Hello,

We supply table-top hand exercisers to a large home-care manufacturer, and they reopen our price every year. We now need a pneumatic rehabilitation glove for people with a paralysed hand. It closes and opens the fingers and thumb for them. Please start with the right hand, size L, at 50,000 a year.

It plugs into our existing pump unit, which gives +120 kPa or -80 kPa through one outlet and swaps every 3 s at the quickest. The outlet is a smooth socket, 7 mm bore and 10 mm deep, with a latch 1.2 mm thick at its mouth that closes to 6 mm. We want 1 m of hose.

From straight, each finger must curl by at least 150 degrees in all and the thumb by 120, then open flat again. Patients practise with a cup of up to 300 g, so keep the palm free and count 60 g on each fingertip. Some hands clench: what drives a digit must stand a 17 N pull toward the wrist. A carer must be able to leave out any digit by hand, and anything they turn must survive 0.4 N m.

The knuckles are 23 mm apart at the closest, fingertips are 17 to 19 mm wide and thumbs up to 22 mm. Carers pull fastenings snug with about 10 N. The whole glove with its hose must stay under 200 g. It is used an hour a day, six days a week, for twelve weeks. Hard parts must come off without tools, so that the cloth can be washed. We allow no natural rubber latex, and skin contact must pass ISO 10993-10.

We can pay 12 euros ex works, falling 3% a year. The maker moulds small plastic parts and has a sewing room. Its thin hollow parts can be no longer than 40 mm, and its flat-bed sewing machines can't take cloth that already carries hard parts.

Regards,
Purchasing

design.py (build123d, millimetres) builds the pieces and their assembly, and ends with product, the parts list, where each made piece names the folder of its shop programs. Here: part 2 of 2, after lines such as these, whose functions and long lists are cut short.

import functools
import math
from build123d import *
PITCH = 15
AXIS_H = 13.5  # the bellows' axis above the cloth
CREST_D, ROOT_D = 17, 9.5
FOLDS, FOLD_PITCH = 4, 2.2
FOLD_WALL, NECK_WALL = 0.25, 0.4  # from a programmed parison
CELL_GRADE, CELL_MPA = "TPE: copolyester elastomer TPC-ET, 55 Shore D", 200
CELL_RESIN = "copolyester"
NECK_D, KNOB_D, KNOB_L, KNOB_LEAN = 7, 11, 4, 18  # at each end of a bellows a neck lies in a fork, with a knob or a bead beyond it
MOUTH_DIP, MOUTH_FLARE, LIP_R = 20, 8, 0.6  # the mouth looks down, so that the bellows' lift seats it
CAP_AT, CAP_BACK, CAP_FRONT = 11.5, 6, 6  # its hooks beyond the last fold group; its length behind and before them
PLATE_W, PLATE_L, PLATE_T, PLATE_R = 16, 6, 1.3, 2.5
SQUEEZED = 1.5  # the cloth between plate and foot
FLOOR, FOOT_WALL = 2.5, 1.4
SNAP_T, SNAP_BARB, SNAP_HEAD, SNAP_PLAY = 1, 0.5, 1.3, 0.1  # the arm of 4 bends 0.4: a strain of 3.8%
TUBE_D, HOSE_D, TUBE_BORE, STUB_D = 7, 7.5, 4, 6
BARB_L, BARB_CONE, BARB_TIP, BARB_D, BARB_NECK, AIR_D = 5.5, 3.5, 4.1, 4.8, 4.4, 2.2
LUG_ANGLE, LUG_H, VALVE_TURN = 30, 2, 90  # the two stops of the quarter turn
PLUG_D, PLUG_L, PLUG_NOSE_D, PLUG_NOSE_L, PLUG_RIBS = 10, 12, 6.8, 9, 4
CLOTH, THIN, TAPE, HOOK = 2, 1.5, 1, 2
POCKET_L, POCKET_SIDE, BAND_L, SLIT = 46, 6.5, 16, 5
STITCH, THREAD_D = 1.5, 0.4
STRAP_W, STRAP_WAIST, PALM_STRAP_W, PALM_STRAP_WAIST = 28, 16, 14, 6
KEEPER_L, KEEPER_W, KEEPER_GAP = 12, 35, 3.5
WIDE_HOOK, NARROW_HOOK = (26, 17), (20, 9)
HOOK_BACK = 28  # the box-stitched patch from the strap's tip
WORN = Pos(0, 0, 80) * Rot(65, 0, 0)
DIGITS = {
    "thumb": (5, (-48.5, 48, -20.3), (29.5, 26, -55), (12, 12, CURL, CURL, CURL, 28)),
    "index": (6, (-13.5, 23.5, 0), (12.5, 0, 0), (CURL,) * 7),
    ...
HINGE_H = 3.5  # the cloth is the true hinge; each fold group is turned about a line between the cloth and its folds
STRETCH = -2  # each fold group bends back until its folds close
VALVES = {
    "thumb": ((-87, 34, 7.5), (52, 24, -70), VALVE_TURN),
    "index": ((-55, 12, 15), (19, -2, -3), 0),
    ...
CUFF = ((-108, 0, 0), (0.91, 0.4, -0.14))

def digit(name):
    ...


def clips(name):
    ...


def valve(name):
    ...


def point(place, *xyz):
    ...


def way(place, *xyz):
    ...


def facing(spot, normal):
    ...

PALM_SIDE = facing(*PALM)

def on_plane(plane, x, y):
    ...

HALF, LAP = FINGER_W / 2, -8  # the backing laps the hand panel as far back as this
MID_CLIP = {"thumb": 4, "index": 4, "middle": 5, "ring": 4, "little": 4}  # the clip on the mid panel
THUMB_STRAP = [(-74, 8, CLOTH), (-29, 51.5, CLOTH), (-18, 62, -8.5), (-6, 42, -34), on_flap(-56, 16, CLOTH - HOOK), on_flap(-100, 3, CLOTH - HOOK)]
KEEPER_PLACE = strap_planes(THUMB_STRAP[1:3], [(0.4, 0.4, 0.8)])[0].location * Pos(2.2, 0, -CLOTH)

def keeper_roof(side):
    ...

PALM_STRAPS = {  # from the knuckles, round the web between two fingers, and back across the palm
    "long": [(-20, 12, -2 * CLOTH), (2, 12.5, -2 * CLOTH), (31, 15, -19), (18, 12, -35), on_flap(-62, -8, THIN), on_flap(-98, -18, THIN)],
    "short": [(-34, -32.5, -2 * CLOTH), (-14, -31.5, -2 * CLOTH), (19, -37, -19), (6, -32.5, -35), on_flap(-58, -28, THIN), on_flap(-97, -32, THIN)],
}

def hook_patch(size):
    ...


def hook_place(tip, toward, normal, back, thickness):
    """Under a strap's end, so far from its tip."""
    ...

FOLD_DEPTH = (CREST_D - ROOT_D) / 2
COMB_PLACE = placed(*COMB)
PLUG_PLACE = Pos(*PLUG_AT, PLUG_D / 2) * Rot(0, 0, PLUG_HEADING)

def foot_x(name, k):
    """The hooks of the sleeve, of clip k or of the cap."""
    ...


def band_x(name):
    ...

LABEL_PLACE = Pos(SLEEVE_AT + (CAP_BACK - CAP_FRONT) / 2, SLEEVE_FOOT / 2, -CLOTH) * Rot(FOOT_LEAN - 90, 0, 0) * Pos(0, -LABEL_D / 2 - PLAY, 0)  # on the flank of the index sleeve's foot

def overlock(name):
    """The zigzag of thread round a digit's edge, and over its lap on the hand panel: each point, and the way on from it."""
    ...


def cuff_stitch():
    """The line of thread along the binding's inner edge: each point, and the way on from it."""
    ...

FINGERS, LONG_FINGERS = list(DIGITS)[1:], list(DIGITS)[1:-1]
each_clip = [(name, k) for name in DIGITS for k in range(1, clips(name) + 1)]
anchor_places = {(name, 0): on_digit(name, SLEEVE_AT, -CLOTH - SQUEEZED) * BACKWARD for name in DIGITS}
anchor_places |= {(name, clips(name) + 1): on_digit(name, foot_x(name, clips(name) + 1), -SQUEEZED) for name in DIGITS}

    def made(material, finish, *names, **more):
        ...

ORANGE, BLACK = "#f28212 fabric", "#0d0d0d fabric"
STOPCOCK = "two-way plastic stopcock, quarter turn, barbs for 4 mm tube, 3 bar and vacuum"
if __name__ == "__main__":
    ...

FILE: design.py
    pieces = {
        **made("fabric", BLACK, "Hand panel", "Cuff binding", "Wide hook patch", "Narrow hook patch"),
        **made("fabric", ORANGE, *[f"{name.title()} panel" for name in DIGITS], "Mid panel", "Wide mid panel", "Tip panel", "Short tip panel", "Wide tip panel"),
        **made("fabric", ORANGE, "Finger pocket", "Thumb pocket", "Finger band", "Thumb band", "Thumb strap", "Long palm strap", "Short palm strap"),
        **made("fabric", ORANGE, "Strap keeper", inside=BLACK),
        **made("PET", "#9a9a9a plastic", "Size label"),
        **made(CELL_RESIN, "black plastic", "Bellows cell", "End cell", grade=CELL_GRADE, flexible=True),
        **made(CELL_RESIN, "black plastic", "Inlet nipple", grade=CELL_GRADE),
        **made("ABS", "black plastic", "Ring clip", "Tip cap", "Base sleeve"),
        **made("acetal (POM)", "black plastic", "Stud plate", "Anchor plate"),
        **made("PP", "black plastic", "Manifold"),
        **made("acetal (POM)", "white plastic", "Hose plug"),
        "Valve body": {"bought": STOPCOCK, "material": "PP", "finish": "#dcdcde plastic"},
        "Valve plug": {"bought": STOPCOCK, "material": "HDPE", "finish": "white plastic"},
        **{f"{name.title()} {kind}": {"bought": "rubber tube 7 x 4, cut to length", "material": "rubber EPDM", "finish": "black rubber", "tube": TUBE_D} for name in DIGITS for kind in ("feed tube", "tube")},
        "Hose": {"bought": "rubber air hose 7.5 x 4, cut to length", "material": "rubber EPDM", "finish": "black rubber", "tube": HOSE_D},
        "O-ring": {"bought": "ORING 4.5x1.5"},  # ordered in NBR, which is free of latex
    }

    def numbered(piece, keys):
        return {key: f"{piece}-{k}" for k, key in enumerate(keys, 1)}

    def each(piece):
        return numbered(piece, DIGITS)

    def link(name, k):
        """What moves with clip k of a digit; the cap counts as its last clip."""
        return f"{name} {k}" if k else "hand"

    def world(place, *xyz):
        return [round(v, 3) for v in point(WORN * place, *xyz)]

    def toward(place, *xyz):
        return [round(v, 5) for v in way(WORN * place, *xyz)]

    def put(copies, place, xyz, travel):
        return {"put": copies, "from": toward(place, *xyz), "travel": travel}

    roots, tips = [(name, 0) for name in DIGITS], [(name, clips(name) + 1) for name in DIGITS]
    cells = numbered("Inlet nipple", roots) | numbered("Bellows cell", each_clip) | numbered("End cell", tips)
    feet = numbered("Base sleeve", roots) | numbered("Ring clip", each_clip) | numbered("Tip cap", tips)
    plates = numbered("Stud plate", each_clip) | numbered("Anchor plate", anchor_places)
    mid_panels = {"thumb": "Wide mid panel-1"} | numbered("Mid panel", FINGERS)
    tip_panels = {"thumb": "Wide tip panel-1", "little": "Short tip panel-1"} | numbered("Tip panel", LONG_FINGERS)
    pockets = {"thumb": "Thumb pocket-1"} | numbered("Finger pocket", FINGERS)
    bands = {"thumb": "Thumb band-1"} | numbered("Finger band", FINGERS)

    UP, DOWN, OUT, BACK, LEFT = (0, 0, 1), (0, 0, -1), (1, 0, 0), (-1, 0, 0), (0, 1, 0)
    HAND = Location()
    bodies, joints, drives, slings, bends, stops, flows = {"hand": ["Hand panel-1"]}, [], [], [], [], [], []
    joins = [["Cuff binding-1", "Hand panel-1", "sew"], ["Wide hook patch-2", "Hand panel-1", "sew"], ["Size label-1", feet["index", 0], "glue"],
             ["Thumb strap-1", "Hand panel-1", "sew"], ["Strap keeper-1", "Thumb strap-1", "sew"], ["Wide hook patch-1", "Thumb strap-1", "sew"],
             ["Long palm strap-1", "Hand panel-1", "sew"], ["Narrow hook patch-1", "Long palm strap-1", "sew"],
             ["Short palm strap-1", "Hand panel-1", "sew"], ["Narrow hook patch-2", "Short palm strap-1", "sew"],
             ["Hose-1", "Manifold-1", "press"], ["Hose-1", "Hose plug-1", "press"]]
    # All the cloth is sewn before any hard part goes on.
    sewing = [{"put": ["Hand panel-1"]}, put(["Wide hook patch-2"], Plane(facing(*CUFF).origin, z_dir=CUFF[1]).location, DOWN, 60), {"put": ["Cuff binding-1"], "in_place": "wound"}]
    clipping, air_line = [], []

    # Air, the only supply: -0.8 to +1.2 bar from the pump unit, through plug, hose, manifold and hand valve to each bellows.
    # Each fold group gives pressure x mean area x lever, less the spring of its folds: 0.22 N m straight, 0.10 at 30 degrees, 0.15 on suction.
    PRESSURE, SUCTION, CYCLE = 1.2, 0.8, 6  # bar, bar, seconds
    MEAN_D, LEVER, FLANK = (CREST_D + ROOT_D) / 2, AXIS_H + CLOTH / 2, FOLD_DEPTH - FOLD_WALL
    TORQUE = math.pi / 4 * (MEAN_D - 2 * FOLD_WALL) ** 2 * LEVER / 10000  # N m a bar
    STIFFENING = 2.1  # of the flanks, as they open from plates into cones
    FOLD_RATE = STIFFENING * CELL_MPA / 0.8 * (FOLD_WALL / FLANK) ** 3 * math.pi * MEAN_D / (2 * FOLDS)  # N a mm; 0.8 for a plate
    SPRING = FOLD_RATE * (LEVER ** 2 + MEAN_D ** 2 / 8) * math.radians(1) / 1000  # N m a degree
    for name, (n, _, _, curls) in DIGITS.items():
        place, tap, title = digit(name), valve(name), name.title()
        for k, curl in enumerate(curls, 1):
            bodies[link(name, k)] = [feet[name, k], plates[name, k], cells[name, k]]
            joins.append([cells[name, k], cells[name, k - 1], "weld"])
            joints.append({"name": f"{name} fold {k}", "type": "hinge", "on": link(name, k - 1), "moves": link(name, k), "at": world(place, (k - 1) * PITCH, 0, HINGE_H),
                           "axis": toward(place, *LEFT), "range": [STRETCH, curl], "flexes": cells[name, k]})
            drives.append({"joint": f"{name} fold {k}", "by": [feet[name, k - 1], cells[name, k]], "rated": round(min(SUCTION * TORQUE, PRESSURE * TORQUE - SPRING * curl), 3),
                           "peak": round(PRESSURE * TORQUE, 3), "speed": round(2 * (curl - STRETCH) / CYCLE)})
        joins += [[part[name, k], feet[name, k], "snap"] for k in range(n + 2) for part in (plates, cells)]

        # The mid panel and the band move with their clip. Root and tip panel are fast at both ends, and are bent by the clips between.
        root, mid, tip, m = f"{title} panel-1", mid_panels[name], tip_panels[name], MID_CLIP[name]
        for copy, first, last in ((root, 0, m), (tip, m, n + 1)):
            middle = (first + last + 1) // 2
            bodies[link(name, middle)].append(copy)
            slings.append([copy, link(name, first), link(name, last)])
            bends += [[copy, part[name, k]] for k in range(first + 1, last) if k != middle for part in (feet, plates)]
        bodies[link(name, m)] += [mid, bands[name]]
        bodies[link(name, n + 1)].append(pockets[name])
        slings.append([pockets[name], link(name, m), link(name, n)])
        joins += [[*pair, "sew"] for pair in ((root, "Hand panel-1"), (root, mid), (mid, tip), (bands[name], mid), (pockets[name], bands[name]), (pockets[name], tip))]
        steps = [{"put": [mid]}, put([root], place, BACK, 10), put([tip], place, OUT, 10), put([pockets[name]], place, DOWN, 10), put([bands[name]], place, DOWN, 25)]
        sewing += [{"group": f"{name} cloth", "steps": steps}, put([f"@{name} cloth"], place, UP, 40)]

        # The bellows is welded up and leak-tested bare. Clips, cap and sleeve snap on from the side, and the plates from inside the glove.
        steps = [{"put": [cells[name, 0]]}, *[put([cells[name, k]], place, OUT, 10) for k in range(1, n + 2)],
                 put([feet[name, k] for k in range(1, n + 1)], place * Rot(MOUTH_DIP, 0, 0), LEFT, 25), put([feet[name, 0], feet[name, n + 1]], place, LEFT, 25)]
        clipping += [{"group": f"{name} actuator", "steps": steps}, put([f"@{name} actuator"], place, UP, 40)]
        free = SQUEEZED + FLOOR + SNAP_HEAD + 1  # so far down, a plate's hooks are clear of the cloth
        for k in range(n + 1, n - 3, -1):  # these go in through the band
            clipping.append({"put": [plates[name, k]], "path": [toward(place, 0, 0, -free), toward(place, band_x(name) - foot_x(name, k) - PLATE_W / 2, 0, 0), toward(place, 0, 0, -20)]})
        clipping.append(put([plates[name, k] for k in range(n - 2)], place, DOWN, 8))

        turn, hand_valve, body, plug = VALVES[name][2], f"{name} valve", each("Valve body")[name], each("Valve plug")[name]
        bodies[f"{name} handle"] = [plug]
        joints.append({"name": hand_valve, "type": "hinge", "on": "hand", "moves": f"{name} handle", "at": world(tap, 0, 0, 0), "axis": toward(tap, *DOWN), "range": [-turn, VALVE_TURN - turn], "holds_by": [body, plug]})
        stops += [{"joint": hand_valve, "at": end - turn, "between": [plug, body]} for end in (0, VALVE_TURN)]
        joins += [*[[f"{title} feed tube-1", other, "press"] for other in ("Manifold-1", body)], *[[f"{title} tube-1", other, "press"] for other in (body, cells[name, 0])]]
        flows.append({"of": "air", "bar": PRESSURE, "in": [round(v, 2) for v in point(PLUG_PLACE, PLUG_L + PLUG_NOSE_L - 1, 0, 0)], "out": world(place, n * PITCH, 0, AXIS_H),
                      "open": {hand_valve: -turn}, "shut": {hand_valve: VALVE_TURN - turn}, "bore": 1.8})
        air_line[:0] = [put([f"{title} tube-1"], place, BACK, 40), {"put": [body, plug], "path": [toward(tap, -BARB_L - 1, 0, 0), toward(HAND, -20, 0, 40)]}]
    sewing += [{"group": "thumb strap", "steps": [{"put": ["Thumb strap-1"]}, put(["Wide hook patch-1"], HAND, DOWN, 10), {"put": ["Strap keeper-1"], "in_place": "wound"}]},
               {"put": ["@thumb strap"], "in_place": "threaded"}]
    for k, title in enumerate(("Long", "Short"), 1):
        sewing += [{"group": f"palm strap {k}", "steps": [{"put": [f"{title} palm strap-1"]}, put([f"Narrow hook patch-{k}"], HAND, UP, 10)]}, {"put": [f"@palm strap {k}"], "in_place": "threaded"}]
    order = [*sewing, *clipping, put(["Size label-1"], digit("index") * LABEL_PLACE, UP, 5), *air_line,
             *[put([f"{name.title()} feed tube-1"], valve(name), BACK, 20) for name in DIGITS], put(["Manifold-1"], COMB_PLACE, BACK, 30), put(["Hose-1"], COMB_PLACE, (0, -1, 0), 20),
             {"put": ["Hose plug-1"], "from": list(way(PLUG_PLACE, *OUT)), "travel": 20}, {"put": ["O-ring-1"], "from": list(way(PLUG_PLACE, *OUT)), "travel": 20}]

    def thread(place, spots, body=lambda p: "hand", finish="#b5500a fabric"):
        return {"d": THREAD_D, "finish": finish, "through": [[body(p), world(place, *p), toward(place, *on)] for p, on in spots]}

    def row(place, a, b):
        return thread(place, [(p, (b - a).normalized()) for p in (a, b)])

    def box(place, size):
        corners = [Vector(c[:2]) for c in hook_patch(size)[0]]
        return [row(place, a, b) for a, b in zip(corners, corners[1:] + corners[:1])]

    threads = [thread(digit(name), overlock(name), lambda p: link(name, min(int(p.X // PITCH), clips(name)) + 1 if p.X > 0 else 0)) for name in DIGITS]
    threads += box(hook_place(*THUMB_STRAP[:2], UP, HOOK_BACK, 0), WIDE_HOOK) + box(hook_place(*THUMB_STRAP[:-3:-1], PALM_SIDE.z_dir, STRAP_W / 2 + 1, 0), WIDE_HOOK)
    threads += [side for path in PALM_STRAPS.values() for side in box(hook_place(*path[:-3:-1], PALM_SIDE.z_dir, PALM_STRAP_W, 0), NARROW_HOOK)]
    threads += [row(KEEPER_PLACE, *[on_plane(keeper_roof(side), x, side * STITCH) for x in (THREAD_D, KEEPER_L - THREAD_D)]) for side in (-1, 1)]
    threads.append(thread(HAND, cuff_stitch(), finish="#262626 fabric"))

    def curled(share, *names):
        on_bone = [*tips, ("middle", 3)]
        return {f"{name} fold {k}": round(share * curl / (4 if (name, k) in on_bone else 1), 1) for name in names for k, curl in enumerate(DIGITS[name][3], 1)}

    product = {
        "name": "Pneumatic hand rehabilitation glove", "yearly": 50000, "pieces": pieces,
        "bodies": bodies, "joins": joins, "joints": joints, "stops": stops, "drives": drives, "slings": slings, "bends": bends, "order": order, "cables": threads,
        "tools": [{"on": each("Tip cap")[name], "at": world(digit(name), foot_x(name, clips(name) + 1), 0, -POCKET_SIDE - HALF), "payload_kg": 0.06} for name in DIGITS],
        "show": [
            {"move": {"thumb valve": -VALVE_TURN}, "seconds": 0.6},
            {"move": curled(0.8, *FINGERS) | curled(0.28, "thumb"), "seconds": 2.4}, {"move": curled(0, *DIGITS), "seconds": 2.4},
            {"move": {"index valve": VALVE_TURN, "middle valve": VALVE_TURN}, "seconds": 0.6},
            {"move": curled(0.56, "thumb") | curled(0.6, "ring", "little"), "seconds": 1.8}, {"move": curled(0, *DIGITS), "seconds": 1.8}],
        "stands": False, "mounted": ["Hand panel-1"],
        "spec": {"grams": 170, "flows": flows, "loads": [{"joint": "index valve", "newton_metres": 0.4},
                                                         {"on": "Tip cap-3", "newtons": 17, "way": toward(digit("middle"), *BACK), "at": world(digit("middle"), clips("middle") * PITCH + CAP_AT - CAP_BACK, 0, AXIS_H + NECK_D / 2 + 1)}]},
    }
